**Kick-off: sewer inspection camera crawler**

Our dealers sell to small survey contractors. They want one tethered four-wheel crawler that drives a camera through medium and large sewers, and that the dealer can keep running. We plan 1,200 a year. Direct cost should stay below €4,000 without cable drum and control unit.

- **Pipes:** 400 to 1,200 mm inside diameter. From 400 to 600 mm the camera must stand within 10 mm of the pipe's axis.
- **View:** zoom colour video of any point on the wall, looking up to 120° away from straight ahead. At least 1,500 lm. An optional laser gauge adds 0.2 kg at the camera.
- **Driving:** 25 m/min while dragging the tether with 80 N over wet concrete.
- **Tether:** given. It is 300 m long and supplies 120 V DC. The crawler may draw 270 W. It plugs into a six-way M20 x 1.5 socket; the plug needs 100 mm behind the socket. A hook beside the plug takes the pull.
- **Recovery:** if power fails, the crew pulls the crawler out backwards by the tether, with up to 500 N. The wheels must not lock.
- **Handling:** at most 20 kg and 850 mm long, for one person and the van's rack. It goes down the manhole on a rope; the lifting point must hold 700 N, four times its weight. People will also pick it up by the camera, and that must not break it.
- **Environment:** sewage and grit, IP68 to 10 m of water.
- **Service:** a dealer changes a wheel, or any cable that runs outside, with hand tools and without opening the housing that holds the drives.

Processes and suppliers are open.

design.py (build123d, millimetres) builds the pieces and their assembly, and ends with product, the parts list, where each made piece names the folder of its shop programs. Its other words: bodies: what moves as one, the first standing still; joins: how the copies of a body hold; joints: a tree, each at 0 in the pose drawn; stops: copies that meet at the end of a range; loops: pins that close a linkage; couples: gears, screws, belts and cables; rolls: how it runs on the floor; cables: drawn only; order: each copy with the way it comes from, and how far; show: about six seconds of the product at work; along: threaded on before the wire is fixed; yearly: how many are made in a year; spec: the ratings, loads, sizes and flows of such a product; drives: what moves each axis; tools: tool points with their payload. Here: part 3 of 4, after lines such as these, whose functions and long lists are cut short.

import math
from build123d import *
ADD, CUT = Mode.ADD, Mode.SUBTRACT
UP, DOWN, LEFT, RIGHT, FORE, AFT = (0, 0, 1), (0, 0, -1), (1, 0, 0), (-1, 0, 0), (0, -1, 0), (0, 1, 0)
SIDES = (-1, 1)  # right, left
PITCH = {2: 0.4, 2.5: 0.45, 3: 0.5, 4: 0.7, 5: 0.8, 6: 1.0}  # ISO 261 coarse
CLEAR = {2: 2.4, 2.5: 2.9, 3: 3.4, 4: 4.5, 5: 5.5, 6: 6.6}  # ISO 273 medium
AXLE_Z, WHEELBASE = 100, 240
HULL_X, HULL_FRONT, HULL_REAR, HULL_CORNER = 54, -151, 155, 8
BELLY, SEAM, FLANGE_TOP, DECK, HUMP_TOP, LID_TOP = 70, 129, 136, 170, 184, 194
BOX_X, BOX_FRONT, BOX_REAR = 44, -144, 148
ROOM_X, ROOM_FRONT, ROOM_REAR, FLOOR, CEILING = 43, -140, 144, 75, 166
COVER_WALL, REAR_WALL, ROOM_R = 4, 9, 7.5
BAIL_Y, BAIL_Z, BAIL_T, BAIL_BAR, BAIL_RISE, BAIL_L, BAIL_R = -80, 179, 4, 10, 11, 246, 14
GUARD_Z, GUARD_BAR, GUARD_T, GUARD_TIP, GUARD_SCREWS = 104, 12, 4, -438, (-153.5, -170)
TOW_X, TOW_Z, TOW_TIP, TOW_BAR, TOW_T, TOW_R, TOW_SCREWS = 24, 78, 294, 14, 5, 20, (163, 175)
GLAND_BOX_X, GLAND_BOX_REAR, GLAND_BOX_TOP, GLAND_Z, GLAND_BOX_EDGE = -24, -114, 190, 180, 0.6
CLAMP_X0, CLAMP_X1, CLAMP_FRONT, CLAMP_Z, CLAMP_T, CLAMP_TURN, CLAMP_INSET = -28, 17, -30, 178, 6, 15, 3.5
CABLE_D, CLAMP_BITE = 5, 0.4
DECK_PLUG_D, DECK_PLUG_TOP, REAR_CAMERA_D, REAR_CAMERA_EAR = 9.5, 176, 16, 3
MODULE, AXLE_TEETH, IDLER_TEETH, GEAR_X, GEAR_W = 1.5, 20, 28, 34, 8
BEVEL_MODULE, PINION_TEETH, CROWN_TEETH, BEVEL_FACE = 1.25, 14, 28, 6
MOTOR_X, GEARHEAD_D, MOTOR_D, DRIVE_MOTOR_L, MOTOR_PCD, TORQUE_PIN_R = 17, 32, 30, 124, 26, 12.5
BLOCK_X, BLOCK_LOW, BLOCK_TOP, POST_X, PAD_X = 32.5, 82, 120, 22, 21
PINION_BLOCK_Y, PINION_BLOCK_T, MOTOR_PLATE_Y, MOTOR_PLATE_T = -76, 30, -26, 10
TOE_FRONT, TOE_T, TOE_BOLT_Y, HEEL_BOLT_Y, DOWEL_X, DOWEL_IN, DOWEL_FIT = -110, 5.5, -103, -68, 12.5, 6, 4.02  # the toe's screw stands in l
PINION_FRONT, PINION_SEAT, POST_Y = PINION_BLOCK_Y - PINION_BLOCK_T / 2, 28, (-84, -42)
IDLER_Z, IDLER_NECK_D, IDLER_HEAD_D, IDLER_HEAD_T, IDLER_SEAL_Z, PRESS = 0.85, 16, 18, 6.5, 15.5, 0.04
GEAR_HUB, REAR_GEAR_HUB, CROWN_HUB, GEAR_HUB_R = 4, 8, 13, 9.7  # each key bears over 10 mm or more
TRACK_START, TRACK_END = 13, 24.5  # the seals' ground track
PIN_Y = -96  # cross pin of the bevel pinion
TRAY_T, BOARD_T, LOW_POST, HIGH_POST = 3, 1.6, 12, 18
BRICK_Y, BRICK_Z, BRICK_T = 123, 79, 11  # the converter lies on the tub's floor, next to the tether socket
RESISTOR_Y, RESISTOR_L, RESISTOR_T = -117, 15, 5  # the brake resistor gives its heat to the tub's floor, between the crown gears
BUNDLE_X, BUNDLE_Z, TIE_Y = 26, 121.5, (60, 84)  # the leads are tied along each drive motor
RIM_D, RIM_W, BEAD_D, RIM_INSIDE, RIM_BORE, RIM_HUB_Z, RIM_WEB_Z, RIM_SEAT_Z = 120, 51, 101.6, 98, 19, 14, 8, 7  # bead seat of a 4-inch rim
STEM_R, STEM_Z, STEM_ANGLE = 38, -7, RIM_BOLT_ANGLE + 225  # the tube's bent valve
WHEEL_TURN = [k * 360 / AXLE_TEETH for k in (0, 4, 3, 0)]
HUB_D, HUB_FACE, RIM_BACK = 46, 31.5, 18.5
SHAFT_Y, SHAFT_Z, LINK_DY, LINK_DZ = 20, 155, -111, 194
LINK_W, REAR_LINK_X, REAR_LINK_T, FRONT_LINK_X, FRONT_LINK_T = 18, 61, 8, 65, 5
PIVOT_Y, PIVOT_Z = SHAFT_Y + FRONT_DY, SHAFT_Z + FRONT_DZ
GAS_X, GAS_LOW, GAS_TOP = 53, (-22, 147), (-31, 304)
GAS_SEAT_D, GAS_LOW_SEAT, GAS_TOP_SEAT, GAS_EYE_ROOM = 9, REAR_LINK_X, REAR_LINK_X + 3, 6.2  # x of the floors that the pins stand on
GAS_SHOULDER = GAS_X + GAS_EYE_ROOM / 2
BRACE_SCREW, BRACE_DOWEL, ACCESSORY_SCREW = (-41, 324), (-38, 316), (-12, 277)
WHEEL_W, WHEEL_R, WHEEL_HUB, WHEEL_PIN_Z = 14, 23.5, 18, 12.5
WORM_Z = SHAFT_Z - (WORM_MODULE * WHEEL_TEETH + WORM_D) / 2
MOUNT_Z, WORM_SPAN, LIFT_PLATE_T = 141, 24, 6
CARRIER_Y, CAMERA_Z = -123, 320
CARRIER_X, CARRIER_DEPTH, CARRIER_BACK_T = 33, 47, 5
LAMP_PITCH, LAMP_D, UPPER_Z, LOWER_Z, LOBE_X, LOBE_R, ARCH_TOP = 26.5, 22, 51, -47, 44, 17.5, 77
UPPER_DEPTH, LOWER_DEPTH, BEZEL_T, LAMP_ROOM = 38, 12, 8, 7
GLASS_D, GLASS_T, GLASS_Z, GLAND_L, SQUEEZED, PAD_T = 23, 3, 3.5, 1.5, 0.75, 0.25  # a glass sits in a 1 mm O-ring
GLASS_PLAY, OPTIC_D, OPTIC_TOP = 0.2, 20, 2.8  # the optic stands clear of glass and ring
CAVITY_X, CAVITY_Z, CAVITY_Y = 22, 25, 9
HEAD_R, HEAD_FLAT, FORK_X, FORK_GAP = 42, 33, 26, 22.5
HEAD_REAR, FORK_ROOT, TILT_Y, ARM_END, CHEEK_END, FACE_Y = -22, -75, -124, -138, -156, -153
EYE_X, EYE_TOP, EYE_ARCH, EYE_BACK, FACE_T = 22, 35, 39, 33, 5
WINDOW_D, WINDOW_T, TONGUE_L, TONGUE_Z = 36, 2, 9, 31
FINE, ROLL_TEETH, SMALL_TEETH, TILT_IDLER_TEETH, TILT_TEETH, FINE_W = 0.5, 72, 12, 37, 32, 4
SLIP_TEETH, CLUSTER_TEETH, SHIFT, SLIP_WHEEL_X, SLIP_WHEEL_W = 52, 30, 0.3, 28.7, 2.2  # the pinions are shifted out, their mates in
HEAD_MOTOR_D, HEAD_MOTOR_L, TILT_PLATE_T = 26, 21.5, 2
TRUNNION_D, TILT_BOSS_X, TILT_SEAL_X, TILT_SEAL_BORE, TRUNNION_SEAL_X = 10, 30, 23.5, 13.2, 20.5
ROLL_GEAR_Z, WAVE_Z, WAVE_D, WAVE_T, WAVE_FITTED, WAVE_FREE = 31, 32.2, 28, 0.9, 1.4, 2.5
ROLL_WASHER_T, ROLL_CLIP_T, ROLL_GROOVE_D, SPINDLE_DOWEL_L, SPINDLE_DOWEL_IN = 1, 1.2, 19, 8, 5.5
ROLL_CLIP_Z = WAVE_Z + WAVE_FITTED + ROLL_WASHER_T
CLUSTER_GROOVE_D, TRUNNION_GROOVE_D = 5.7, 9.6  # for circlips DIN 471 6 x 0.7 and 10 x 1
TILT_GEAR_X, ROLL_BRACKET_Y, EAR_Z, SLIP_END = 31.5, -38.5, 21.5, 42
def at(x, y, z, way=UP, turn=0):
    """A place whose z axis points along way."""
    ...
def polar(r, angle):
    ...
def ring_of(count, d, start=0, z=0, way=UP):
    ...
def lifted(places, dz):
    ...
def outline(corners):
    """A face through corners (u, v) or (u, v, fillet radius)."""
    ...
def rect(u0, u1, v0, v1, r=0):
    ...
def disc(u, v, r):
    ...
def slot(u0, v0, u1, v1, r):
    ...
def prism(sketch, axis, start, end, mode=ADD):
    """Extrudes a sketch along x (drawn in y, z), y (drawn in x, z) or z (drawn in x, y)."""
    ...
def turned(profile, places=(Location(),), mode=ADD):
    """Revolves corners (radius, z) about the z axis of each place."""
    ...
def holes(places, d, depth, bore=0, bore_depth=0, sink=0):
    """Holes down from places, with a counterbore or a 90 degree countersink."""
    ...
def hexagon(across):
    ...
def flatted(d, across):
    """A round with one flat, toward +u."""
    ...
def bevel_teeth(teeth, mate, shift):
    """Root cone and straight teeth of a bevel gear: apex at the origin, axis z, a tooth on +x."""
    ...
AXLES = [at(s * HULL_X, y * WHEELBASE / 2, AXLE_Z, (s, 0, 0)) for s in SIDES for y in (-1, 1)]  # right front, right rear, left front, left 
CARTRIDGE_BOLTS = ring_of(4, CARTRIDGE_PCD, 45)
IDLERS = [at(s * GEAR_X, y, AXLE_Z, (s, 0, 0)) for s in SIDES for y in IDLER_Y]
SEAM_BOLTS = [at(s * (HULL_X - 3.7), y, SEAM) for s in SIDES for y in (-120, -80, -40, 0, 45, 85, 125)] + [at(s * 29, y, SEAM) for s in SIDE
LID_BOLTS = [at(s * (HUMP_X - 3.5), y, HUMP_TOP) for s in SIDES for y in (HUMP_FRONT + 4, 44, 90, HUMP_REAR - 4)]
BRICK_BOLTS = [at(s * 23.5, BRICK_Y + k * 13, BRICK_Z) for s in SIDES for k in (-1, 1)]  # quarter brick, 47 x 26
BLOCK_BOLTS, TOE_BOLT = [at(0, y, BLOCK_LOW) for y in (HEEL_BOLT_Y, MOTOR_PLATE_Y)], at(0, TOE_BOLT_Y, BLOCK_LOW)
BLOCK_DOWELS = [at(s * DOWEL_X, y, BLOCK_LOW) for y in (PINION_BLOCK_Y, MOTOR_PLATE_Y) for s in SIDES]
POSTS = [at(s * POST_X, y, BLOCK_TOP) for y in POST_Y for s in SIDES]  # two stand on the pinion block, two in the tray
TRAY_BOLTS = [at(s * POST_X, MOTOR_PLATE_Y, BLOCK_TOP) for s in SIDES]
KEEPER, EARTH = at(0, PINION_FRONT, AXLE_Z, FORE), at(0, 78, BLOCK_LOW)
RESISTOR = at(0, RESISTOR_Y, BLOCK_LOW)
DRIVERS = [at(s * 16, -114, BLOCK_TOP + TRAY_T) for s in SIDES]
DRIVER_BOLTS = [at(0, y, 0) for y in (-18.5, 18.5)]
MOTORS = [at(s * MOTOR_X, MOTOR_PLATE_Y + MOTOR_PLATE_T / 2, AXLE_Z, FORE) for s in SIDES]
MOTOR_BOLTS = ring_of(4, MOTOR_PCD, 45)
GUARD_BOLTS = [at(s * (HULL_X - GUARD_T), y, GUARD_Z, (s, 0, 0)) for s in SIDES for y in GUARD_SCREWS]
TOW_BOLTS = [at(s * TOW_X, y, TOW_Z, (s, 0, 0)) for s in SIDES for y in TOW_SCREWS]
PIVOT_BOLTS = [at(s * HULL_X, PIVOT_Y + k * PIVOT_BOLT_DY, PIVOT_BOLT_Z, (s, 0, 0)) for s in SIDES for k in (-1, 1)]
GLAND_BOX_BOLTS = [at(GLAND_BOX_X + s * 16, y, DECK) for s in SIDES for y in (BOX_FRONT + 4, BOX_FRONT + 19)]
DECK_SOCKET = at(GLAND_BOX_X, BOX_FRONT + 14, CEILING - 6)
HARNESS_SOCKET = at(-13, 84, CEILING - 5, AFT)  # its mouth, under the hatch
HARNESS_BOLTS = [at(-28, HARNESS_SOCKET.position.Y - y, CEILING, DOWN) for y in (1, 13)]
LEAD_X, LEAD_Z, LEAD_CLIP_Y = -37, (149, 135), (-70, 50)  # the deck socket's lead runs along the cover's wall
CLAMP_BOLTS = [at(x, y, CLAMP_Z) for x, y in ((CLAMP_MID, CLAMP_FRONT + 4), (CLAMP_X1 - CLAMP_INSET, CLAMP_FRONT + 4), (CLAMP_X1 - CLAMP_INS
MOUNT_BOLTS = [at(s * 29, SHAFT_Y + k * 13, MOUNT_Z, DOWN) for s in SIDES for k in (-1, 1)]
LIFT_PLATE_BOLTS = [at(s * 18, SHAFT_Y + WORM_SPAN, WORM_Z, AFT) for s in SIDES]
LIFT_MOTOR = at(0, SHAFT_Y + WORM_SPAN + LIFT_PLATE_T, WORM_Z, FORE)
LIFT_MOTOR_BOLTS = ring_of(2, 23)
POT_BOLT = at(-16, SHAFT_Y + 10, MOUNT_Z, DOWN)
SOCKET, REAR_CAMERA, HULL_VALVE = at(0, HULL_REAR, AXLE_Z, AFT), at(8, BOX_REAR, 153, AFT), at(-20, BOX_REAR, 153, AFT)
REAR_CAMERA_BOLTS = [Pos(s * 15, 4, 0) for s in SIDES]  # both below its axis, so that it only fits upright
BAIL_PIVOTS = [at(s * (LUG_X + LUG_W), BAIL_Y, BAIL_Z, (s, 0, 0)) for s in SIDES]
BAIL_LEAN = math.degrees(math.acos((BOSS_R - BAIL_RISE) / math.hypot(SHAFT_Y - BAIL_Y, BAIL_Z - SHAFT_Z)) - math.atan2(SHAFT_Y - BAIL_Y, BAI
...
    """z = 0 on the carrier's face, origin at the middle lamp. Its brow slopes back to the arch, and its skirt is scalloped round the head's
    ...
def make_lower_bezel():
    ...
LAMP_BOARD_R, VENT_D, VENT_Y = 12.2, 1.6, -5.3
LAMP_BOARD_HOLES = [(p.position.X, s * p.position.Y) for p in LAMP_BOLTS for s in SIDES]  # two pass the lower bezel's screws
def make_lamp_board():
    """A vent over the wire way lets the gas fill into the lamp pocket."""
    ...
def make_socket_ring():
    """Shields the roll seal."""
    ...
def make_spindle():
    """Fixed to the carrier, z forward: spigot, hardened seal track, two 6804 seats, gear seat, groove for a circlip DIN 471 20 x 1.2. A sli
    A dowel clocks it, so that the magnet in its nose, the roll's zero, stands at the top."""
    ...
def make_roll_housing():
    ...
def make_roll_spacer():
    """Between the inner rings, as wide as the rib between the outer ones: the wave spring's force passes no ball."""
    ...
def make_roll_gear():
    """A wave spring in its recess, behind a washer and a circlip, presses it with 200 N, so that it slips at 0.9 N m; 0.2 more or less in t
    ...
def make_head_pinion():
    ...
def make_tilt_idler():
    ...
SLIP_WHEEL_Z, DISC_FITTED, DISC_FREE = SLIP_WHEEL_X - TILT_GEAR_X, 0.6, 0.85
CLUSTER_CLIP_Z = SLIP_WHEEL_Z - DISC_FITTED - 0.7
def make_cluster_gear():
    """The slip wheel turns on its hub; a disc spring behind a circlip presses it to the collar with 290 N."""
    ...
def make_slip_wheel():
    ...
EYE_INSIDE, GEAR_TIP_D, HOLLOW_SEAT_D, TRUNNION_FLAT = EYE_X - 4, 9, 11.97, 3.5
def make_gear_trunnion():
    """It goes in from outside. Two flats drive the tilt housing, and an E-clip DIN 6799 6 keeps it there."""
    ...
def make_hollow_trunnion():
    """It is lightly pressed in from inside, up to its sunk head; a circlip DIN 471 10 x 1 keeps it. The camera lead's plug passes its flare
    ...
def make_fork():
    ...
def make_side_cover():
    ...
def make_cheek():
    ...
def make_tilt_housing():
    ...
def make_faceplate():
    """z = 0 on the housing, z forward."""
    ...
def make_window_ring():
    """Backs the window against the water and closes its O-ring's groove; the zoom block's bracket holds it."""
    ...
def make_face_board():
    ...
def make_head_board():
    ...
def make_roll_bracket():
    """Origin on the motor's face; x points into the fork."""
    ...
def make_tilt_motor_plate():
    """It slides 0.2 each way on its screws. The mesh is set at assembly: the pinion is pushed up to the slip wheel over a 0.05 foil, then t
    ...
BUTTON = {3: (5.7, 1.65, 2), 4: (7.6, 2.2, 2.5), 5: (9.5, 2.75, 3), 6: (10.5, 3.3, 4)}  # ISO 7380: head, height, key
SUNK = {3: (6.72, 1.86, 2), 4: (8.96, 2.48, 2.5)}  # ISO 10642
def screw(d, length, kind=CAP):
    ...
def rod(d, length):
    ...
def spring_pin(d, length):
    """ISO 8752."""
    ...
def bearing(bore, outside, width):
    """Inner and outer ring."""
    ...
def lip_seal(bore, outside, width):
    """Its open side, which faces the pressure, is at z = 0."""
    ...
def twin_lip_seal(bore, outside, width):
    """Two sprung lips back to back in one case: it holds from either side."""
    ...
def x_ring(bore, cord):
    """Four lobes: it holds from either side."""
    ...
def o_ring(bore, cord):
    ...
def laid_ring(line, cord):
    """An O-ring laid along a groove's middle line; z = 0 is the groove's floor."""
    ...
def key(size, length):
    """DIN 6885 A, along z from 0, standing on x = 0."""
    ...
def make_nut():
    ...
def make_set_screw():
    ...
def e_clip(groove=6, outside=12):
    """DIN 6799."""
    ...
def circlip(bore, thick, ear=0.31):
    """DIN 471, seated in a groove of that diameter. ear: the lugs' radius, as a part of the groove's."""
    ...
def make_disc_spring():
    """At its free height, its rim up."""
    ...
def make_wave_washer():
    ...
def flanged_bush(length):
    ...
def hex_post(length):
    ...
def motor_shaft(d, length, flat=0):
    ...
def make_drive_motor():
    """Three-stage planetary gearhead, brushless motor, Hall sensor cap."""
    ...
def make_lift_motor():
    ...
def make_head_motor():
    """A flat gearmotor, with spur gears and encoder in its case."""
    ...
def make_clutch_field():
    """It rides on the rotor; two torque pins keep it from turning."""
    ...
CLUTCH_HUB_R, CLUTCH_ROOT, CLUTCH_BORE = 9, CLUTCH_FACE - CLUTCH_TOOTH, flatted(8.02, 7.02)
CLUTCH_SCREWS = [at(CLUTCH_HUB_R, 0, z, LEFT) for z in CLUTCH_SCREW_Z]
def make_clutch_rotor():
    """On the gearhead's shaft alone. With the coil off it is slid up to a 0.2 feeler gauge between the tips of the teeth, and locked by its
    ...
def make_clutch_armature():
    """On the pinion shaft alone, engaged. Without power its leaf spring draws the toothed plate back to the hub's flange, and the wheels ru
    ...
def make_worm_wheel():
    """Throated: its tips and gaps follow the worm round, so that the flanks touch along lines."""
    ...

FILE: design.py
def make_crown_gear():
    front, back = CROWN_FRONT + HULL_X - MOTOR_X, GEAR_X - GEAR_HUB - MOTOR_X
    with BuildPart() as crown:
        bevel_teeth(CROWN_TEETH, PINION_TEETH, -0.3)
        prism(disc(0, 0, 13), "z", 11, back)
        prism(disc(0, 0, 10.5), "z", front, back)
        prism([disc(0, 0, 6), rect(0, 7.8, -2, 2)], "z", 0, back, CUT)
    return crown.part


PINION_BACK = PINION_FRONT + WHEELBASE / 2


def make_bevel_pinion():
    with BuildPart() as pinion:
        bevel_teeth(PINION_TEETH, CROWN_TEETH, 0.3)
        turned([(0, 18.4), (6.5, 18.4), (6.5, PINION_BACK - 0.5), (5.2, PINION_BACK - 0.5), (5.2, PINION_BACK), (0, PINION_BACK)])
        holes([Pos(0, 0, PINION_BACK)], 8, 10.4)
        holes([at(0, 7, PIN_Y + WHEELBASE / 2, AFT)], 3, 14)
    return pinion.part


def make_driver():
    with BuildPart() as driver:
        prism(rect(-14.5, 14.5, -22, 22, 2), "z", 0, 2)
        prism(rect(-14.5, 14.5, -14.5, 14.5, 1), "z", 2, 10)
        holes(lifted(DRIVER_BOLTS, 2), CLEAR[3], 2)
    return driver.part


def make_modem():
    with BuildPart() as modem:
        prism(rect(-28, 28, -36, 18, 2), "z", 0, BOARD_T)
        prism(rect(-16, 16, -30, 12), "z", BOARD_T, 8)
        holes([Pos(x, y, BOARD_T) for x, y in CONTROL_HOLES], 3.2, BOARD_T)
    return modem.part


def make_converter():
    with BuildPart() as brick:
        prism(rect(-29, 29, BRICK_Y - 18.4, BRICK_Y + 18.4, 2), "z", BRICK_Z, BRICK_Z + BRICK_T)
        holes(lifted(BRICK_BOLTS, BRICK_T), CLEAR[3], BRICK_T)
    return brick.part


def make_harness_socket():
    x, y, z = HARNESS_SOCKET.position
    with BuildPart() as socket:
        prism(rect(x - 11, x + 11, y - 14, y), "z", z - 5, CEILING)
        prism(rect(x - 19, x - 11, y - 17, y + 3, 1), "z", CEILING - 3, CEILING)
        prism(harness_key(0.1), "y", y - 6, y, CUT)
        holes(lifted(HARNESS_BOLTS, 3), CLEAR[3], 3)
    return socket.part


def harness_key(play):
    """The plug's section, with one corner cut off."""
    x, _, z = HARNESS_SOCKET.position
    u, v = 9 + play, 3 + play
    return outline([(x - u, z - v), (x + u, z - v), (x + u, z + v - 2), (x + u - 2, z + v), (x - u, z + v)])


def make_harness_plug():
    x, y, z = HARNESS_SOCKET.position
    with BuildPart() as plug:
        prism(harness_key(0), "y", y - 6, y)
        prism(rect(x - 9.5, x + 9.5, z - 4.5, z + 4.5, 1), "y", y, y + 10)
    return plug.part


def make_deck_socket():
    with BuildPart() as socket:
        prism(hexagon(13), "z", -3, 0)
        prism(disc(0, 0, 5), "z", 0, 10)
        prism(flatted(7.1, 6.6), "z", 5, 10, CUT)
    return socket.part


def make_deck_plug():
    """Straight and short. Loose cores leave along its axis, so its socket's key may stand at any angle."""
    with BuildPart() as plug:
        prism(flatted(7, 6.5), "z", 5, 10)
        prism(disc(0, 0, DECK_PLUG_D / 2), "z", 10, DECK_PLUG_TOP - DECK_SOCKET.position.Z)
    return plug.part


def make_cable_tie():
    """Round a drive motor and the leads that lie on it; origin on the motor's axis, +x toward the leads."""
    far = math.hypot(BUNDLE_X - MOTOR_X, BUNDLE_Z - AXLE_Z) + 3
    loop = lambda t: disc(0, 0, MOTOR_D / 2 + t) + outline([polar(MOTOR_D / 2 + t, 66), (far + t, 6 + t, 2 + t), (far + t, -6 - t, 2 + t), polar(MOTOR_D / 2 + t, -66)])
    with BuildPart() as tie:
        prism(loop(0.9), "z", 0, 2.5)
        prism(loop(0), "z", 0, 2.5, CUT)
    return tie.part


def make_lead_clip():
    """Origin on the lead's axis, which lies along y; its base is toward -x."""
    wall = COVER_WALL - BOX_X - LEAD_X
    with BuildPart() as clip:
        prism([rect(wall, wall + 1, -5, 5), disc(0, 0, 2.9)], "y", -5, 5)
        prism([disc(0, 0, 2), rect(0, 4, -1.4, 1.4)], "y", -5, 5, CUT)
    return clip.part


def make_led_driver():
    with BuildPart() as module:
        prism(rect(-11, 11, -5, 5), "z", 0, 9)
    return module.part


def make_potentiometer():
    with BuildPart() as case:
        prism([disc(0, 0, 10.5), rect(4, 14, MOUNT_Z - SHAFT_Z, -6)], "z", 0, 10)
        prism(disc(0, 0, 7.55), "z", 0, 10, CUT)
        holes([at(10, MOUNT_Z - SHAFT_Z, 5, FORE)], 3, 7)
    return case.part


def make_socket():
    with BuildPart() as socket:
        turned([(0, -18), (8, -18), (8, -11), (10, -11), (10, 0), (11, 0), (11, 18), (8.5, 18), (8.5, 8), (0, 8)])
        prism(hexagon(24), "z", 0, 4)
        holes(ring_of(6, 10, 0, 8), 1.6, 4)
    return socket.part


def make_rear_camera():
    """A plain spigot with an O-ring, and two ears."""
    r, groove = REAR_CAMERA_D / 2 - 0.02, REAR_CAMERA_D / 2 - 1.12
    with BuildPart() as camera:
        turned([(0, -16), (7, -16), (7, -REAR_WALL), (r, 1 - REAR_WALL), (r, -5), (groove, -5), (groove, -3), (r, -3), (r, 0), (12, 0), (12, 7), (11, 8), (5, 8), (4, 6.5), (0, 6.5)])
        prism(slot(*(v for p in REAR_CAMERA_BOLTS for v in (p.position.X, p.position.Y)), 3.5), "z", 0, REAR_CAMERA_EAR)
        holes(lifted(REAR_CAMERA_BOLTS, REAR_CAMERA_EAR), 3.2, REAR_CAMERA_EAR)
        holes(ring_of(8, 16, 0, 8), 3, 1)
    return camera.part


def make_brake_resistor():
    """Origin on its screw; its leads leave toward -y."""
    with BuildPart() as resistor:
        prism(rect(-8, 8, -RESISTOR_L, 6, 1), "z", 0, RESISTOR_T)
        holes([Pos(0, 0, RESISTOR_T)], CLEAR[3], RESISTOR_T)
    return resistor.part


def make_valve():
    with BuildPart() as valve:
        turned([(0, -6), (4, -6), (4, 0), (6.5, 0), (6.5, 1.5), (4.8, 1.5), (4.8, 7), (0, 7)])
        prism(hexagon(10.5), "z", 1.5, 6)
        holes([Pos(0, 0, 7)], 5, 1.5)
    return valve.part


def make_gland():
    with BuildPart() as gland:
        turned([(4, -8), (6, -8), (6, 5.5), (8.35, 5.5), (8.35, 16), (6, 22), (CABLE_D / 2, 22), (CABLE_D / 2, 8), (4, 8)])
        prism(hexagon(15) - disc(0, 0, 5), "z", 0, 3.5)
    return gland.part


def make_penetrator():
    with BuildPart() as piece:
        prism(hexagon(15), "z", 0, 4)
        prism(disc(0, 0, 6), "z", -8, 0)
        holes([Pos(0, 0, 4)], CABLE_D, 12, sink=8)
    return piece.part


def make_splice_block():
    with BuildPart() as block:
        prism(rect(-13, 13, 13, 22, 1), "y", CAVITY_Y, CAVITY_Y + 8)
    return block.part


def gas_eye(z):
    prism(disc(0, z, 5.5), "x", -3, 3)
    prism(disc(0, z, 3.02), "x", -4, 4, CUT)


def make_gas_rod():
    with BuildPart() as piece:
        prism(disc(0, 0, 2.95), "z", 4, 64)
        gas_eye(0)
    return piece.part


def make_gas_tube():
    with BuildPart() as tube:
        turned([(3, -106), (6.5, -106), (7.5, -105), (7.5, -101), (7, -100), (7.5, -99), (7.5, -11), (6, -9.5), (2.9, -9.5), (2.9, -4), (0, -4), (0, -45), (3, -45)])
        gas_eye(0)
    return tube.part


LED_R = 5.3


def make_optic():
    """It stands on three legs on the lamp board, and touches nothing else."""
    board, top = BOARD_T + PAD_T - LAMP_ROOM, OPTIC_TOP
    with BuildPart() as optic:
        prism(disc(0, 0, OPTIC_D / 2), "z", board + 1.5, top)
        prism([disc(*polar(OPTIC_D / 2 - 1.3, a), 1.1) for a in (90, 210, 330)], "z", board, board + 1.5)
        holes(ring_of(3, 2 * LED_R, 90, board + 1.5, DOWN), 6.4, 2)
        holes(ring_of(3, 2 * LED_R, 90, top), 3.5, 3.5, sink=8.2)
    return optic.part


def make_thermal_pad():
    with BuildPart() as pad:
        prism(slot(-LAMP_PITCH, 0, LAMP_PITCH, 0, LAMP_BOARD_R), "z", 0, PAD_T)
        holes([Pos(x, y, PAD_T) for x, y in LAMP_BOARD_HOLES], 3, PAD_T)
        holes([Pos(0, -7.5, PAD_T)], 6.5, PAD_T)
    return pad.part


def make_zoom_block():
    with BuildPart() as block:
        prism(rect(-16, 16, -19, 19, 2), "z", -52, -BOARD_T - 2)
        prism(rect(-9, 9, -25.2, 25.2, 2), "z", -BOARD_T - 2, -BOARD_T)
        turned([(0, -4), (15.5, -4), (15.5, -0.3), (12.5, -0.3), (11, -2), (0, -1)])
        holes(lifted(ZOOM_BOLTS, BOARD_T + 2), CLEAR[2], 2)
    return block.part


def home_switch(height):
    with BuildPart() as switch:
        prism(rect(-3, 3, -3, 3), "z", 0, height)
    return switch.part


def make_earth_tag():
    with BuildPart() as tag:
        prism([disc(0, 0, 4), rect(-2, 2, 0, 10)], "z", 0, 0.8)
        prism(disc(0, 2.3, 1.8), "y", 5.5, 10)
        holes([Pos(0, 0, 0.8)], 4.3, 0.8)
    return tag.part


def make_slip_ring():
    with BuildPart() as capsule:
        turned([(0, 20), (6.22, 20), (6.22, 39.5), (2.55, 39.5), (2.55, 37), (4.05, 37), (4.05, 30), (0, 30)])
    return capsule.part


def make_slip_ring_rotor():
    with BuildPart() as rotor:
        turned([(0, 30.05), (4, 30.05), (4, 36.95), (2.5, 36.95), (2.5, SLIP_END), (0, SLIP_END)])
    return rotor.part

# ---------------------------------------------------------------- assembly

SPUN = [a * Rot(0, 0, t) for a, t in zip(AXLES, WHEEL_TURN)]
RIMS = lifted(SPUN, WHEEL_Z)
INNER_ENDS = [a * at(0, 0, z, DOWN) for a, z in zip(SPUN, (CROWN_FRONT, REAR_SEAT) * 2)]
PINIONS = [at(s * MOTOR_X, -WHEELBASE / 2, AXLE_Z, AFT, (0.5 + 2 * s) * 360 / PINION_TEETH - 2 * t) for s, t in zip(SIDES, WHEEL_TURN[::2])]
PINION_SHAFTS = [p * at(0, 0, PINION_BACK, DOWN) for p in PINIONS]
OUTPUTS = [p * at(0, 0, MOTOR_PLATE_Y + MOTOR_PLATE_T / 2 + WHEELBASE / 2, DOWN) for p in PINIONS]
SHAFT, WORM = at(0, SHAFT_Y, SHAFT_Z, LEFT), at(0, SHAFT_Y, WORM_Z, AFT, 90)
GAS_LEAN = math.degrees(math.atan2(GAS_LOW[0] - GAS_TOP[0], GAS_TOP[1] - GAS_LOW[1]))
BAIL = Pos(0, BAIL_Y, BAIL_Z) * Rot(-BAIL_LEAN, 0, 0)
HOOK = (BAIL * Pos(0, BAIL_L - BAIL_T, BAIL_RISE + BAIL_BAR / 2)).position
BRACE = Pos(0, *BRACE_SCREW) * Rot(BRACE_LEAN, 0, 0)
REAR_OUT, FRONT_OUT = REAR_LINK_X + REAR_LINK_T, FRONT_LINK_X + FRONT_LINK_T
REAR_TOP, FRONT_TOP = (SHAFT_Y + LINK_DY, SHAFT_Z + LINK_DZ), (PIVOT_Y + LINK_DY, PIVOT_Z + LINK_DZ)


def pair(x, point, out=1):
    """Right and left places, x from the middle, looking outward (or inward, -1)."""
    return [at(s * x, *point, (s * out, 0, 0)) for s in SIDES]


def back_to_back(places, start, width):
    """Two lip seals at each place, whose z axis points out of the hull: the first opens inward, the second toward the water."""
    return [p * seal for p in places for seal in (Pos(0, 0, start), at(0, 0, start + 2 * width, DOWN))]


def on_head(places):
    return [HEAD * p for p in places]


def each(places, shape):
    return [shape.moved(p) for p in places]


if __name__ == "__main__":
    axle_rings, pinion_rings, worm_rings, roll_rings, tilt_rings = bearing(15, 32, 9), bearing(9, 24, 7), bearing(10, 22, 6), bearing(20, 32, 7), bearing(TRUNNION_D, 15, 4)
    axle_seats = [a * Pos(0, 0, z) for a in AXLES for z in (-11, 2)]
    pinion_seats = [p * Pos(0, 0, z) for p in PINION_SHAFTS for z in (-PINION_SEAT, -7)]
    worm_seats, roll_seats, tilt_seats = [WORM * Pos(0, 0, z) for z in (-WORM_SPAN, WORM_SPAN - 6)], [HEAD * ROLL * Pos(0, 0, z) for z in (13, 23)], on_head(lifted(TRUNNIONS, FORK_X))
    rim_bolts, lamps = [r * p for r in RIMS for p in RIM_BOLTS], on_head([b * p for b in BANKS for p in LAMPS])
    front_eyes, rear_eyes = pair(FRONT_OUT, (PIVOT_Y, PIVOT_Z)) + pair(FRONT_OUT, FRONT_TOP), pair(REAR_OUT, REAR_TOP)
    head_motors = on_head([ROLL_MOTOR, TILT_MOTOR])
    head_shafts = [m * Rot(0, 0, 180 / SMALL_TEETH) for m in head_motors]
    tilt_pins = on_head(TILT_PINS)
    cluster = tilt_pins[2] * Rot(0, 0, 180 / CLUSTER_TEETH)
    assembly = Compound(children=[
        Location() * make_tub(),  # Tub-1
        Location() * make_cover(),  # Cover-1
        Pos(0, 0, SEAM - 1.5) * laid_ring(HULL_SEAL, 2),  # Hull seal-1
        *each(lifted(SEAM_BOLTS, 3), screw(3, 8)),  # Cover screw
        Location() * make_hump_lid(),  # Hump lid-1
        Pos(0, 0, HUMP_TOP - 1.5) * laid_ring(LID_SEAL, 2),  # Lid seal-1
        *each(lifted(LID_BOLTS, 5), screw(3, 10)),  # Lid screw
        Location() * make_converter(),  # Converter-1
        *each(lifted(BRICK_BOLTS, BRICK_T), screw(3, 16, BUTTON)),  # Converter screw
        Location() * make_harness_socket(),  # Harness socket-1
        Location() * make_harness_plug(),  # Harness plug-1
        *each(lifted(HARNESS_BOLTS, 3), screw(3, 8)),  # Harness screw
        *each([Pos(LEAD_X, y, z) for y, z in zip(LEAD_CLIP_Y, LEAD_Z)], make_lead_clip()),  # Lead clip
        *each([at(s * MOTOR_X, y, AXLE_Z, FORE, math.degrees(math.atan2(BUNDLE_Z - AXLE_Z, s * (BUNDLE_X - MOTOR_X)))) for s in SIDES for y in TIE_Y], make_cable_tie()),  # Cable tie
        Location() * make_gland_box(),  # Gland box-1
        Pos(GLAND_BOX_X, BOX_FRONT + 14, DECK + 0.25) * o_ring(20, 1),  # Gland box seal-1
        *each(lifted(GLAND_BOX_BOLTS, 2.5), screw(3, 8)),  # Gland box screw
        at(GLAND_BOX_X, GLAND_BOX_REAR, GLAND_Z, AFT) * make_gland(),  # Gland-1
        DECK_SOCKET * make_deck_socket(),  # Deck socket-1
        DECK_SOCKET * make_deck_plug(),  # Deck plug-1
        Location() * make_cable_clamp(),  # Cable clamp-1
        *each(lifted(CLAMP_BOLTS, CLAMP_T - 2.7), screw(2.5, 8)),  # Clamp screw
        Location() * make_guard(),  # Guard-1
        *each(lifted(GUARD_BOLTS, GUARD_T), screw(4, 10, SUNK)),  # Guard screw
        Location() * make_tow_bail(),  # Tow bail-1
        *each(lifted(TOW_BOLTS, TOW_T), screw(5, 12)),  # Tow screw
        BAIL * make_bail(),  # Bail-1
        *each(BAIL_PIVOTS, make_bail_pin()),  # Bail pin
        *each(lifted(BAIL_PIVOTS, BAIL_GRIP), screw(5, 12, BUTTON)),  # Bail screw
        SOCKET * make_socket(),  # Tether socket-1
        EARTH * make_earth_tag(),  # Earth tag-1
        EARTH * Pos(0, 0, 0.8) * screw(4, 6),  # Earth screw-1
        REAR_CAMERA * make_rear_camera(),  # Rear camera-1
        REAR_CAMERA * Pos(0, 0, -4) * o_ring(14, 1.5),  # Rear camera seal-1
        *each([REAR_CAMERA * p for p in lifted(REAR_CAMERA_BOLTS, REAR_CAMERA_EAR)], screw(3, 8)),  # Rear camera screw
        RESISTOR * make_brake_resistor(),  # Brake resistor-1
        RESISTOR * Pos(0, 0, RESISTOR_T) * screw(3, 10),  # Resistor screw-1
        *each([HULL_VALVE, HEAD * CARRIER_VALVE, HEAD * HEAD_VALVE], make_valve()),  # Fill valve
        *each([p * Rot(0, 0, (k % 5 % 2 == 0) * 180 / IDLER_TEETH) for k, p in enumerate(IDLERS)], make_idler()),  # Idler
        *each(lifted(IDLERS, IDLER_Z), sleeve(8.04, 12, 8)),  # Needle bearing
        *each(IDLERS, make_idler_pin()),  # Idler pin
        *each(lifted(IDLERS, IDLER_SEAL_Z), o_ring(15.5, 1.5)),  # Idler seal
        *each([Pos(p.position) * Rot(0, 90, 0) * Pos(0, 0, math.copysign(0.375, p.position.X) - 0.35) for p in IDLERS], e_clip()),  # Idler clip
        Location() * make_motor_plate(),  # Motor plate-1
        Location() * make_pinion_block(),  # Pinion block-1
        *each(lifted(BLOCK_BOLTS, BLOCK_TOP - BLOCK_LOW), screw(5, 45)),  # Block screw
        TOE_BOLT * Pos(0, 0, TOE_T) * screw(5, 12),  # Toe screw-1
        *each(lifted(BLOCK_DOWELS, -DOWEL_IN), rod(4, 10)),  # Block dowel
        *each(MOTORS, make_drive_motor()),  # Drive motor
        *each(OUTPUTS, motor_shaft(8, 24, 7)),  # Drive motor shaft
        *each([m * p * Pos(0, 0, MOTOR_PLATE_T - 3.5) for m in MOTORS for p in MOTOR_BOLTS], screw(3, 12)),  # Drive motor screw
        *each(MOTORS, make_clutch_field()),  # Clutch field
        *each(OUTPUTS, make_clutch_rotor()),  # Clutch rotor
        *each(OUTPUTS, make_clutch_armature()),  # Clutch armature
        *each([o * p * Pos(0, 0, flat + 4 - CLUTCH_HUB_R) for p, flat in zip(CLUTCH_SCREWS, (3, 2.98)) for o in OUTPUTS], make_set_screw()),  # Clutch set screw
        *each(PINION_SHAFTS, make_pinion_shaft()),  # Pinion shaft
        *each(pinion_seats, pinion_rings[0]),  # Pinion bearing inner
        *each(pinion_seats, pinion_rings[1]),  # Pinion bearing outer
        KEEPER * sleeve(4.3, 12, 1),  # Keeper washer-1
        KEEPER * Pos(0, 0, 1) * screw(4, 8, BUTTON),  # Keeper screw-1
        *each(PINIONS, make_bevel_pinion()),  # Bevel pinion
        *each([p * at(0, -6, PIN_Y + WHEELBASE / 2, AFT) for p in PINIONS], spring_pin(3, 12)),  # Pinion pin
        *each(AXLES, make_cartridge()),  # Cartridge
        *each(lifted(AXLES, -5.5), o_ring(36, 1.5)),  # Cartridge seal
        *each([a * p * Pos(0, 0, 3.5) for a in AXLES for p in CARTRIDGE_BOLTS], screw(3, 10)),  # Cartridge screw
        *each(axle_seats, axle_rings[0]),  # Axle bearing inner
        *each(axle_seats, axle_rings[1]),  # Axle bearing outer
        *each(back_to_back(AXLES, TRACK_START, 5), lip_seal(20, 32, 5)),  # Axle seal
        *each(SPUN[::2], make_front_axle()),  # Front axle
        *each(SPUN[1::2], make_rear_axle()),  # Rear axle
        *each([a * Pos(3.5, 0, CROWN_FRONT + 0.7) for a in SPUN[::2]], key(4, 25)),  # Front gear key
        *each([a * Pos(3.5, 0, REAR_SEAT + 0.7) for a in SPUN[1::2]], key(4, 16)),  # Rear gear key
        *each(lifted(SPUN[::2], GEAR_Z), make_axle_gear()),  # Axle gear
        *each(lifted(SPUN[1::2], GEAR_Z), make_rear_gear()),  # Rear gear
        *each(lifted(SPUN[::2], MOTOR_X - HULL_X), make_crown_gear()),  # Crown gear
        *each(lifted(INNER_ENDS, 0.08), circlip(11.5, 1)),  # Axle clip
        *each([a * Pos(4.5, 0, 25.5) for a in SPUN], key(5, 14)),  # Hub key
        *each(SPUN, make_hub()),  # Hub
        *each(SPUN, make_extender()),  # Extender
        *each(lifted(SPUN, 53), screw(6, 20)),  # Hub screw
        *each(RIMS, make_inner_rim()),  # Inner rim
        *each(RIMS, make_outer_rim()),  # Outer rim
        *each(RIMS, make_tyre()),  # Tyre
        *each(RIMS, make_inner_tube()),  # Inner tube
        *each([r * Rot(0, 0, STEM_ANGLE) for r in RIMS], make_tyre_valve()),  # Tyre valve
        *each(lifted(rim_bolts, RIM_WEB_Z), screw(6, 40, BUTTON)),  # Rim bolt
        *each(lifted(rim_bolts, -RIM_BACK - 1.6), sleeve(6.4, 12, 1.6)),  # Rim washer
        *each([p * at(0, 0, -RIM_BACK - 1.6, DOWN) for p in rim_bolts], make_nut()),  # Rim nut
        *each([r * p * Pos(0, 0, RIM_SEAT_Z) for r in RIMS for p in WHEEL_BOLTS], screw(5, 45)),  # Wheel screw
        Location() * make_tray(),  # Tray-1
        *each(lifted(TRAY_BOLTS, TRAY_T), screw(3, 8, BUTTON)),  # Tray screw
        *each(DRIVERS, make_driver()),  # Motor driver
        *each([d * p * Pos(0, 0, 2) for d in DRIVERS for p in DRIVER_BOLTS], screw(3, 5)),  # Driver screw
        *each(lifted(POSTS, TRAY_T), hex_post(LOW_POST)),  # Lower post
        CONTROL * make_control_board(),  # Control board-1
        *each(lifted(POSTS, TRAY_T + LOW_POST + BOARD_T), hex_post(HIGH_POST)),  # Upper post
        CONTROL * Pos(0, 0, BOARD_T + HIGH_POST) * make_modem(),  # Modem-1
        *each(lifted(POSTS, TRAY_T + LOW_POST + HIGH_POST + 2 * BOARD_T), screw(3, 8)),  # Modem screw
        SHAFT * make_lift_shaft(),  # Lift shaft-1
        *each(pair(25, (SHAFT_Y, SHAFT_Z)), sleeve(12.02, 14, 10)),  # Shaft bush
        *each(back_to_back(pair(BOX_X, (SHAFT_Y, SHAFT_Z)), -8.5, 4), lip_seal(12, 20, 4)),  # Shaft seal
        *each(pair(BOX_X + 0.15, (SHAFT_Y, SHAFT_Z)), make_shaft_spacer()),  # Shaft spacer
        SHAFT * make_worm_wheel(),  # Worm wheel-1
        SHAFT * at(0, -11, WHEEL_PIN_Z, AFT) * spring_pin(5, 22),  # Wheel pin-1
        SHAFT * Pos(0, 0, -21) * make_potentiometer(),  # Potentiometer-1
        SHAFT * Pos(0, 0, -21) * sleeve(12, 15, 10),  # Potentiometer hub-1
        POT_BOLT * Pos(0, 0, 10) * screw(3, 16),  # Potentiometer screw-1
        Location() * make_worm_bracket(),  # Worm bracket-1
        *each(lifted(MOUNT_BOLTS, 10), screw(4, 16)),  # Bracket screw
        WORM * make_worm(),  # Worm-1
        *each(worm_seats, worm_rings[0]),  # Worm bearing inner
        *each(worm_seats, worm_rings[1]),  # Worm bearing outer
        WORM * at(6, 0, WORM_SCREW_Z, LEFT) * make_set_screw(),  # Worm set screw-1
        Location() * make_lift_motor_plate(),  # Lift motor plate-1
        *each(lifted(LIFT_PLATE_BOLTS, LIFT_PLATE_T), screw(4, 12)),  # Lift plate screw
        LIFT_MOTOR * make_lift_motor(),  # Lift motor-1
        WORM * at(0, 0, WORM_SPAN + LIFT_PLATE_T, DOWN) * motor_shaft(5, 18, 4.5),  # Lift motor shaft-1
        *each([LIFT_MOTOR * p * Pos(0, 0, LIFT_PLATE_T) for p in LIFT_MOTOR_BOLTS], screw(3, 10, SUNK)),  # Lift motor screw
        at(-REAR_OUT, SHAFT_Y, SHAFT_Z, LEFT) * make_right_rear_link(),  # Right rear link-1
        at(REAR_LINK_X, SHAFT_Y, SHAFT_Z, LEFT) * make_left_rear_link(),  # Left rear link-1
        *each(pair(REAR_OUT, (SHAFT_Y, SHAFT_Z)), sleeve(5.3, 15, 1.2)),  # Link washer
        *each(pair(REAR_OUT + 1.2, (SHAFT_Y, SHAFT_Z)), screw(5, 10)),  # Link screw
        *each([at(x, PIVOT_Y, PIVOT_Z, LEFT, math.degrees(math.atan2(LINK_DZ, LINK_DY))) for x in (-FRONT_OUT, FRONT_LINK_X)], make_front_link()),  # Front link
        *each(rear_eyes, flanged_bush(REAR_LINK_T)),  # Rear bush
        *each(front_eyes, flanged_bush(FRONT_LINK_T)),  # Front bush
        *each([p * Pos(0, 0, 1.12) for p in front_eyes + rear_eyes], e_clip()),  # Pivot clip
        BRACE * make_brace(),  # Brace-1
        *each(pair(REAR_OUT, BRACE_SCREW), screw(4, 16, BUTTON)),  # Brace screw
        *each(pair(REAR_LINK_X - 6, BRACE_DOWEL), rod(3, 12)),  # Brace dowel
        *each(pair(REAR_OUT, ACCESSORY_SCREW), screw(4, 8, BUTTON)),  # Accessory screw
        Pos(-HULL_X, PIVOT_Y, PIVOT_Z) * make_right_pivot_plate(),  # Right pivot plate-1
        Pos(HULL_X, PIVOT_Y, PIVOT_Z) * make_left_pivot_plate(),  # Left pivot plate-1
        *each(lifted(PIVOT_BOLTS, 6), screw(4, 12)),  # Pivot plate screw
        *each(pair(HULL_X, (PIVOT_Y, PIVOT_Z)), make_pivot_pin()),  # Pivot pin
        *each([Pos(s * GAS_X, *GAS_LOW) * Rot(GAS_LEAN, 0, 0) for s in SIDES], make_gas_rod()),  # Gas spring rod
        *each([Pos(s * GAS_X, *GAS_TOP) * Rot(GAS_LEAN, 0, 0) for s in SIDES], make_gas_tube()),  # Gas spring tube
        *each(pair(GAS_LOW_SEAT, GAS_LOW, -1), make_lower_gas_pin()),  # Lower gas pin
        *each(pair(GAS_TOP_SEAT, GAS_TOP, -1), make_upper_gas_pin()),  # Upper gas pin
        *each([p for eye in (GAS_LOW, GAS_TOP) for p in pair(GAS_SHOULDER - GAS_EYE_ROOM - 0.02, eye, -1)], e_clip(5, 11)),  # Gas clip
        *each(pair(FRONT_LINK_X - 0.3, GAS_LOW), screw(4, 10, SUNK)),  # Lower gas screw
        *each(pair(REAR_OUT, GAS_TOP), screw(4, 12, BUTTON)),  # Upper gas screw
        HEAD * make_carrier(),  # Carrier-1
        *each(on_head(STANDOFFS[:2]), make_rear_standoff()),  # Rear standoff
        *each(on_head(STANDOFFS[2:]), make_front_standoff()),  # Front standoff
        *each(on_head([s * p * Pos(0, 0, 6) for s in STANDOFFS for p in STANDOFF_BOLTS]), screw(4, 12)),  # Standoff screw
        HEAD * make_carrier_back(),  # Carrier back-1
        HEAD * CARRIER_GLAND * make_penetrator(),  # Penetrator-1
        HEAD * make_splice_block(),  # Splice block-1
        HEAD * at(0, CARRIER_DEPTH - 1.1, 0, AFT) * laid_ring(BACK_SEAL, 1.5),  # Back seal-1
        *each(on_head(lifted(BACK_BOLTS, CARRIER_BACK_T)), screw(3, 10, SUNK)),  # Back screw
        *each(on_head([at(s * CAVITY_X, 32, 0, (-s, 0, 0)) for s in SIDES]), make_led_driver()),  # LED driver
        *each(on_head(lifted(BANKS, -LAMP_ROOM)), make_thermal_pad()),  # Thermal pad
        *each(on_head(lifted(BANKS, PAD_T - LAMP_ROOM)), make_lamp_board()),  # Lamp board
        *each(on_head([b * p * Pos(0, 0, BOARD_T + PAD_T - LAMP_ROOM) for b in BANKS for p in LAMP_BOLTS]), screw(2.5, 6)),  # Lamp board screw
        *each(on_head(lifted(BANKS, -0.75)), laid_ring(LAMP_SEAL, 1)),  # Lamp seal
        *each(lamps, make_optic()),  # Optic
        *each(lifted(lamps, GLASS_Z), rod(GLASS_D, GLASS_T)),  # Lamp glass
        *each(lifted(lamps, GLASS_Z + GLAND_L / 2), o_ring(GLASS_D - 0.5, 1)),  # Lamp glass seal
        *each(lamps, make_glass_ring()),  # Glass ring
        HEAD * BANKS[0] * make_upper_bezel(),  # Upper bezel-1
        HEAD * BANKS[1] * make_lower_bezel(),  # Lower bezel-1
        *each(on_head(lifted(UPPER_BOLTS, 2)), screw(2.5, 6)),  # Upper bezel screw
        *each(on_head(lifted(LOWER_BOLTS, 12)), screw(2.5, 16)),  # Lower bezel screw
        HEAD * ROLL * make_socket_ring(),  # Socket ring-1
        *each(on_head([ROLL * p * Pos(0, 0, 2.8) for p in RING_BOLTS]), screw(3, 8)),  # Ring screw
        HEAD * ROLL * make_spindle(),  # Spindle-1
        HEAD * ROLL * Pos(0, 0, -2.5) * o_ring(34, 1.5),  # Spindle seal-1
        *each(on_head([ROLL * p * at(0, 0, -CAVITY_Y, DOWN) for p in SPINDLE_BOLTS]), screw(3, 10)),  # Spindle screw
        HEAD * ROLL * make_slip_ring(),  # Slip ring-1
        HEAD * ROLL * make_slip_ring_rotor(),  # Slip ring rotor-1
        HEAD * ROLL * Pos(0, 0, 20) * make_roll_spacer(),  # Roll spacer-1
        HEAD * ROLL * Pos(0, 0, ROLL_GEAR_Z) * make_roll_gear(),  # Roll gear-1
        HEAD * ROLL * Pos(0, 0, WAVE_Z) * make_wave_washer(),  # Wave washer-1
        HEAD * ROLL * Pos(0, 0, WAVE_Z + WAVE_FITTED) * sleeve(20.1, WAVE_D, ROLL_WASHER_T),  # Roll washer-1
        HEAD * ROLL * Pos(0, 0, ROLL_CLIP_Z) * circlip(ROLL_GROOVE_D, ROLL_CLIP_T, 0.23),  # Roll clip-1
        HEAD * ROLL * SPINDLE_DOWEL * Pos(0, 0, -SPINDLE_DOWEL_IN) * rod(3, SPINDLE_DOWEL_L),  # Spindle dowel-1
        *each(lifted([HEAD * ROLL * HOME_MAGNET, tilt_pins[1] * TILT_MAGNET], -1.1), rod(2, 1)),  # Home magnet
        HEAD * ROLL_SWITCH * home_switch(8),  # Roll home switch-1
        HEAD * TILT_SWITCH * home_switch(5),  # Home switch-1
        HEAD * ROLL * make_roll_housing(),  # Roll housing-1
        *each(roll_seats, roll_rings[0]),  # Roll bearing inner
        *each(roll_seats, roll_rings[1]),  # Roll bearing outer
        HEAD * ROLL * Pos(0, 0, 8.9) * twin_lip_seal(22, 32, 7),  # Roll seal-1
        HEAD * ROLL * Pos(0, 0, 3.5 - HEAD_REAR) * o_ring(36, 1.5),  # Roll housing seal-1
        *each(on_head([ROLL * p * at(0, 0, -HEAD_REAR - 5, DOWN) for p in ROLL_BOLTS]), screw(3, 10)),  # Roll housing screw
        HEAD * make_fork(),  # Fork-1
        *each(head_motors, make_head_motor()),  # Head motor
        *each(head_shafts, motor_shaft(3, 9.3, 2.5)),  # Head motor shaft
        *each([p * Pos(0, 0, z) for p, z in zip(head_shafts, (5.5, 2.5))], make_head_pinion()),  # Head pinion
        head_motors[0] * make_roll_bracket(),  # Roll bracket-1
        *each([head_motors[0] * p * Pos(0, 0, 2.8) for p in SMALL_MOTOR_BOLTS], screw(2, 6)),  # Roll motor screw
        *each(on_head(lifted(ROLL_BRACKET_BOLTS, 3)), screw(2, 6)),  # Roll bracket screw
        head_motors[1] * make_tilt_motor_plate(),  # Tilt motor plate-1
        *each([head_motors[1] * p * Pos(0, 0, TILT_PLATE_T) for p in SMALL_MOTOR_BOLTS], screw(2, 5)),  # Tilt motor screw
        *each(on_head(lifted(TILT_PLATE_BOLTS, TILT_PLATE_T)), screw(2, 5)),  # Tilt plate screw
        *each(tilt_pins[:2], make_tilt_idler()),  # Tilt idler
        *each(lifted(tilt_pins[:2], -6), rod(3, 10)),  # Tilt idler pin
        cluster * Pos(0, 0, -12) * rod(3, 16),  # Cluster pin-1
        cluster * make_cluster_gear(),  # Cluster gear-1
        tilt_pins[2] * Pos(0, 0, SLIP_WHEEL_Z) * make_slip_wheel(),  # Slip wheel-1
        cluster * Pos(0, 0, SLIP_WHEEL_Z - DISC_FITTED) * make_disc_spring(),  # Disc spring-1
        cluster * Pos(0, 0, CLUSTER_CLIP_Z) * circlip(CLUSTER_GROOVE_D, 0.7),  # Cluster clip-1

        HEAD * HEAD_BOARD * make_head_board(),  # Head board-1
        *each(on_head([HEAD_BOARD * p * Pos(0, 0, BOARD_T) for p in HEAD_BOARD_BOLTS]), screw(2, 4)),  # Head board screw
        *each(tilt_seats, tilt_rings[0]),  # Tilt bearing inner
        *each(tilt_seats, tilt_rings[1]),  # Tilt bearing outer
        *each(on_head(lifted(TRUNNIONS, TILT_SEAL_X + 1.05)), x_ring(9.8, 1.78)),  # Tilt seal
        *each(lifted(tilt_seats, -0.4), sleeve(10.2, 14.9, 0.2)),  # Seal washer
        *each(lifted(tilt_seats, -0.2), sleeve(13, 14.9, 0.2)),  # Tilt shim
        HEAD * TRUNNIONS[0] * make_hollow_trunnion(),  # Hollow trunnion-1
        HEAD * TRUNNIONS[1] * make_gear_trunnion(),  # Gear trunnion-1
        HEAD * TRUNNIONS[0] * Pos(0, 0, TRUNNION_SEAL_X) * o_ring(10.5, 1),  # Hollow trunnion seal-1
        HEAD * TRUNNIONS[1] * Pos(0, 0, TRUNNION_SEAL_X) * o_ring(7.5, 1),  # Gear trunnion seal-1
        HEAD * TRUNNIONS[0] * Pos(0, 0, TILT_BOSS_X + 0.03) * circlip(TRUNNION_GROOVE_D, 1),  # Hollow trunnion clip-1
        HEAD * TRUNNIONS[1] * Pos(0, 0, EYE_INSIDE - 0.72) * e_clip(),  # Gear trunnion clip-1
        *each(on_head(BOTH_ARMS), make_side_cover()),  # Side cover
        *each(on_head([arm * at(FORK_X - 0.25, 0, 0, LEFT) for arm in BOTH_ARMS]), laid_ring(SIDE_SEAL, 1)),  # Side seal
        *each(on_head([arm * p * Pos(0, 0, 1.7) for arm in BOTH_ARMS for p in SIDE_BOLTS]), screw(2, 5)),  # Side screw
        *each(on_head(BOTH_ARMS), make_cheek()),  # Cheek
        *each(on_head([arm * p * Pos(0, 0, 2.5) for arm in BOTH_ARMS for p in CHEEK_BOLTS]), screw(2, 6)),  # Cheek screw
        HEAD * make_tilt_housing(),  # Tilt housing-1
        HEAD * FACE * make_faceplate(),  # Faceplate-1
        HEAD * FACE * Pos(0, 0, -0.75) * laid_ring(FACE_SEAL, 1),  # Face seal-1
        *each(on_head(lifted(FACE_BOLTS, FACE_T - 2.4)), screw(2, 6)),  # Face screw
        HEAD * FACE * rod(WINDOW_D, WINDOW_T),  # Window-1
        HEAD * FACE * Pos(0, 0, GLAND_L / 2) * o_ring(WINDOW_D - 0.5, 1),  # Window seal-1
        HEAD * FACE * make_window_ring(),  # Window ring-1
        *each(on_head([FACE * p * Pos(0, 0, 1.5) for p in PORTS]), rod(8.9, 1.5)),  # Port glass
        *each(on_head([FACE * Rot(0, 0, a) * Pos(0, 0, -BOARD_T) for a in (0, 180)]), make_face_board()),  # Face board
        HEAD * FACE * make_zoom_block(),  # Zoom block-1
        *each(on_head([FACE * p * Pos(0, 0, BOARD_T + 2) for p in ZOOM_BOLTS]), screw(2, 6)),  # Zoom screw
    ])


# ---------------------------------------------------------------- the product

BLUE, STEEL, BLACK = "#0b8fd6 anodised aluminium", "stainless steel", "black plastic"
ALU, FREE, SHEET, HARD, RACE, TOUGH, POM = "aluminium 6061-T6", "stainless steel 303", "stainless steel 304", "stainless steel 420", "stainless steel 440C", "alloy steel 42CrMo4", "acetal (POM)"


def made(material, finish, *names):
    return {n: {"folder": n.lower().replace(" ", "_"), "material": material, "finish": finish} for n in names}


def bought(what, *names, **more):
    return {n: {"bought": what, **more} for n in names}


def thread(male, d, pitch, place, length):
    return {"male": male, "d": d, "pitch": pitch, "from": list(place.position), "to": list((place * Pos(0, 0, -length)).position)}


def nuts(places, d, length):
    return [thread(False, d, PITCH[d], p, length) for p in places]


def of(name, *numbers):
    return [f"{name}-{n}" for n in numbers]


def run(name, count, block=0):
    """The block-th run of count copies."""
    return of(name, *range(block * count + 1, block * count + count + 1))


def ones(*names, n=1):
    return [f"{name}-{n}" for name in names]


def put(copies, way=None, travel=30):
    copies = [copies] if isinstance(copies, str) else copies
    return {"put": copies, "from": list(way), "travel": travel} if way else {"put": copies}


def group(name, *steps):
    return {"group": name, "steps": list(steps)}


def back(way):
    return tuple(-v for v in way)


def toward(place, way):
    """A direction of a place, in the product's frame."""
    return [round(v, 4) for v in (place * Pos(*way)).position - place.position]


def head_point(x, y, z):
    return [x, y + CARRIER_Y, z + CAMERA_Z]


NBR, GLASS = dict(material="rubber NBR", finish="black rubber"), dict(material="glass", finish="clear")
WHEEL_MOTOR = "brushless DC motor 30 mm, 24 V 75 W, 0.1 N m at 7000 rpm, with Hall sensors and 32 mm 72:1 gearhead"
LIFT_GEARMOTOR, HEAD_GEARMOTOR = "DC motor 28 mm, 24 V 15 W, with 100:1 gearhead", "flat DC motor 26 x 21.5 mm, 24 V 1 W, with two-channel encoder and 207:1 gearhead, 0.1 N m at 24 rpm"
CLUTCH, GAS_SPRING = "electromagnetic tooth clutch 30 mm, 24 V 6 W, 6 N m", "gas spring 15/6, stainless, stroke 45, 100 N, eye ends"
TUBE = "butyl inner tube for a 4-inch rim, with a bent Schrader valve"
POT, SLIP_RING = "hollow-shaft potentiometer 12 mm, 10 kOhm", "capsule slip ring 12.4 mm, 12 ways, 2 A"
HARNESS, DECK_CONNECTOR = "keyed, latching 16-way wire-to-wire connector, 3 A", "keyed 8-way panel connector M10 x 1, 3 A"
pieces = {
    **made(ALU, BLUE, "Tub", "Cover", "Hump lid", "Gland box", "Cable clamp", "Cartridge", "Brace", "Carrier", "Carrier back", "Fork", "Side cover", "Tilt housing"),
    **made(ALU, "aluminium", "Motor plate", "Pinion block", "Worm bracket", "Lift motor plate", "Roll bracket", "Tilt motor plate", "Extender", "Outer rim", "Right pivot plate", "Left pivot plate", "Glass ring"),
    **made(ALU, "#1a1a1a anodised aluminium", "Inner rim"),
    **made("aluminium 5052-H32", "aluminium", "Tray"),
    **made(SHEET, STEEL, "Guard", "Tow bail", "Right rear link", "Left rear link", "Front link", "Window ring"),
    **made(FREE, STEEL, "Bail pin", "Hub", "Pivot pin", "Rear standoff", "Front standoff", "Lower gas pin", "Upper gas pin", "Upper bezel", "Lower bezel", "Faceplate",
           "Socket ring", "Roll spacer", "Roll housing", "Gear trunnion", "Hollow trunnion", "Head pinion"),
    **made(TOUGH, "steel", "Axle gear", "Rear gear", "Idler", "Pinion shaft", "Worm"),
    **made(RACE, STEEL, "Idler pin"),
    **made(HARD, STEEL, "Lift shaft", "Front axle", "Rear axle", "Spindle", "Bail"),
    **made("brass C360", "brass", "Roll gear", "Tilt idler", "Cluster gear", "Slip wheel"),
    **made(POM, BLACK, "Cheek", "Shaft spacer"),
    **made("FR4", "green plastic", "Control board", "Head board"),
    **made("FR4", "white plastic", "Lamp board", "Face board"),
    **bought("ISO4762 M2x4", "Head board screw"),
    **bought("ISO4762 M2x5", "Tilt motor screw", "Tilt plate screw", "Side screw"),
    **bought("ISO4762 M2x6", "Roll motor screw", "Roll bracket screw", "Face screw", "Zoom screw", "Cheek screw"),
    **bought("ISO4762 M2.5x6", "Lamp board screw", "Upper bezel screw"),
    **bought("ISO4762 M2.5x8", "Clamp screw"),
    **bought("self-sealing socket screw M2.5 x 16, O-ring under its head", "Lower bezel screw", material=SHEET, finish=STEEL, threads=[thread(True, 2.5, 0.45, Location(), 16)]),
    **bought("ISO4762 M3x5", "Driver screw"),
    **bought("ISO4762 M3x8", "Cover screw", "Gland box screw", "Ring screw", "Harness screw", "Rear camera screw", "Modem screw"),
    **bought("ISO4762 M3x10", "Lid screw", "Cartridge screw", "Spindle screw", "Roll housing screw", "Resistor screw"),
    **bought("ISO4762 M3x12", "Drive motor screw"),
    **bought("ISO4762 M3x16", "Potentiometer screw"),
    **bought("ISO4762 M4x6", "Earth screw"),
    **bought("ISO4762 M4x12", "Pivot plate screw", "Lift plate screw", "Standoff screw"),
    **bought("ISO4762 M4x16", "Bracket screw"),
    **bought("ISO4762 M5x10", "Link screw"),
    **bought("ISO4762 M5x12", "Tow screw", "Toe screw"),
    **bought("ISO4762 M5x45", "Block screw", "Wheel screw"),
    **bought("ISO4762 M6x20", "Hub screw"),
    **bought("ISO7380 M3x8", "Tray screw"),
    **bought("ISO7380 M3x16", "Converter screw"),
    **bought("ISO7380 M4x8", "Accessory screw", "Keeper screw"),
    **bought("ISO7380 M4x12", "Upper gas screw"),
    **bought("ISO7380 M4x16", "Brace screw"),
    **bought("ISO7380 M5x12", "Bail screw"),
    **bought("ISO7380 M6x40", "Rim bolt", finish="blackened steel"),
    **bought("ISO10642 M3x10", "Lift motor screw", "Back screw"),
    **bought("ISO10642 M4x10", "Guard screw", "Lower gas screw"),
    **bought("ISO4026 M3x4", "Worm set screw", "Clutch set screw"),
    **bought("ISO7040 M6", "Rim nut"),
    **bought("ISO7089 M6", "Rim washer"),
    **bought("large washer ISO 7093, 4.3 x 12 x 1", "Keeper washer", material=SHEET, finish=STEEL),
    **bought("large washer ISO 7093, 5.3 x 15 x 1.2", "Link washer", material=SHEET, finish=STEEL),
    **{name: {"bought": what, "material": "spring steel", "finish": "blackened steel", "flexible": True} for name, what in (
        ("Axle clip", "circlip DIN 471 12 x 1"), ("Hollow trunnion clip", "circlip DIN 471 10 x 1"), ("Cluster clip", "circlip DIN 471 6 x 0.7"),
        ("Disc spring", "disc spring DIN 2093 12.5 x 6.2 x 0.5"), ("Roll clip", "circlip DIN 471 20 x 1.2"),
        ("Wave washer", f"nested wave spring washer 21 x {WAVE_D}, three turns of 0.3, free height {WAVE_FREE}, 200 N at {WAVE_FITTED}"))},
    **bought("shim washer DIN 988 20 x 28 x 1", "Roll washer", material="steel DC01", finish="steel"),
    **bought("shim washer 10 x 15 x 0.2", "Seal washer", material=SHEET, finish=STEEL),
    **bought("shim washer 13 x 15 x 0.2", "Tilt shim", material=SHEET, finish=STEEL),
    **bought("ISO2338 3x8", "Spindle dowel"),
    **bought("ISO2338 3x10", "Tilt idler pin"),
    **bought("ISO2338 3x12", "Brace dowel"),
    **bought("ISO2338 3x16", "Cluster pin"),
    **bought("ISO2338 4x10", "Block dowel"),
    **bought("slotted spring pin ISO 8752 3 x 12", "Pinion pin", material="spring steel", finish="blackened steel"),
    **bought("slotted spring pin ISO 8752 5 x 22", "Wheel pin", material="spring steel", finish="blackened steel"),
    **bought("DIN6799 6", "Pivot clip", "Idler clip", "Gear trunnion clip"),
    **bought("DIN6799 5", "Gas clip"),
    **bought("parallel key DIN 6885 A 4 x 4 x 25", "Front gear key", material="steel C45", finish="steel"),
    **bought("parallel key DIN 6885 A 4 x 4 x 16", "Rear gear key", material="steel C45", finish="steel"),
    **bought("parallel key DIN 6885 A 5 x 5 x 14", "Hub key", material=SHEET, finish=STEEL),
    **bought("MAGNET 2x1", "Home magnet"),
    **bought("potted Hall switch 6 x 6 x 5, 3.3 V, open drain", "Home switch", finish=BLACK, grams=1),
    **bought("potted Hall switch 6 x 6 x 8, 3.3 V, open drain", "Roll home switch", finish=BLACK, grams=1),
    **bought("serrated ring terminal M4", "Earth tag", material="brass C260", finish="brass"),
    **{name: {"bought": f"hexagon spacer M3 x {h}, male-female", "material": "brass C360", "finish": "brass", "threads": [thread(True, 3, 0.5, Location(), 8), thread(False, 3, 0.5, Pos(0, 0, h), 8)]} for name, h in (("Lower post", LOW_POST), ("Upper post", HIGH_POST))},
    **bought("BEARING 6002", "Axle bearing inner", "Axle bearing outer"),
    **bought("BEARING 609", "Pinion bearing inner", "Pinion bearing outer"),
    **bought("thin-section ball bearing 6700, 10 x 15 x 4", "Tilt bearing inner", "Tilt bearing outer", material="bearing steel 100Cr6", finish="steel"),
    **bought("angular contact ball bearing 7900, 10 x 22 x 6", "Worm bearing inner", "Worm bearing outer", material="bearing steel 100Cr6", finish="steel"),
    **bought("BEARING 6804", "Roll bearing inner", "Roll bearing outer"),
    **bought("drawn-cup needle bearing HK0808", "Needle bearing", material="bearing steel 100Cr6", finish="steel", grams=3),
    **bought("wrapped bronze bush 12 x 14 x 10", "Shaft bush", material="phosphor bronze", finish="bronze"),
    **bought("flanged polymer bush 8 x 10 x 8", "Rear bush", material=POM, finish="grey plastic"),
    **bought("flanged polymer bush 8 x 10 x 5", "Front bush", material=POM, finish="grey plastic"),
    **bought("pressure-type rotary lip seal 20 x 32 x 5 NBR, 5 bar", "Axle seal", **NBR),
    **bought("pressure-type rotary lip seal 12 x 20 x 4 NBR, 5 bar", "Shaft seal", **NBR),
    **bought("double-acting rotary lip seal 22 x 32 x 7 NBR, two lips back to back", "Roll seal", **NBR),
    **bought("rotary X-ring seal 9.8 x 1.78 NBR", "Tilt seal", **NBR),
    **bought("ORING 36x1.5", "Cartridge seal", "Roll housing seal"),
    **bought("ORING 34x1.5", "Spindle seal"),
    **bought("ORING 15.5x1.5", "Idler seal"),
    **bought("ORING 10.5x1", "Hollow trunnion seal"),
    **bought("ORING 7.5x1", "Gear trunnion seal"),
    **bought("ORING 22.5x1", "Lamp glass seal"),
    **bought("ORING 35.5x1", "Window seal"),
    **bought("ORING 20x1", "Gland box seal"),
    **bought("ORING 14x1.5", "Rear camera seal"),
    **{name: {"bought": f"O-ring NBR {round(line.outer_wire().length / math.pi - cord)} x {cord}", **NBR} for name, line, cord in (
        ("Hull seal", HULL_SEAL, 2), ("Lid seal", LID_SEAL, 2), ("Back seal", BACK_SEAL, 1.5), ("Lamp seal", LAMP_SEAL, 1), ("Side seal", SIDE_SEAL, 1), ("Face seal", FACE_SEAL, 1))},
    **bought(HARNESS, "Harness socket", "Harness plug", material="PA6", finish=BLACK),
    **bought(DECK_CONNECTOR, "Deck socket", finish="nickel", grams=6, threads=[thread(True, 10, 1, Pos(0, 0, 10), 10)]),
    **bought(DECK_CONNECTOR, "Deck plug", finish=BLACK, grams=3),
    **bought("cable tie 2.5 x 150", "Cable tie", material="PA6", finish=BLACK, flexible=True),
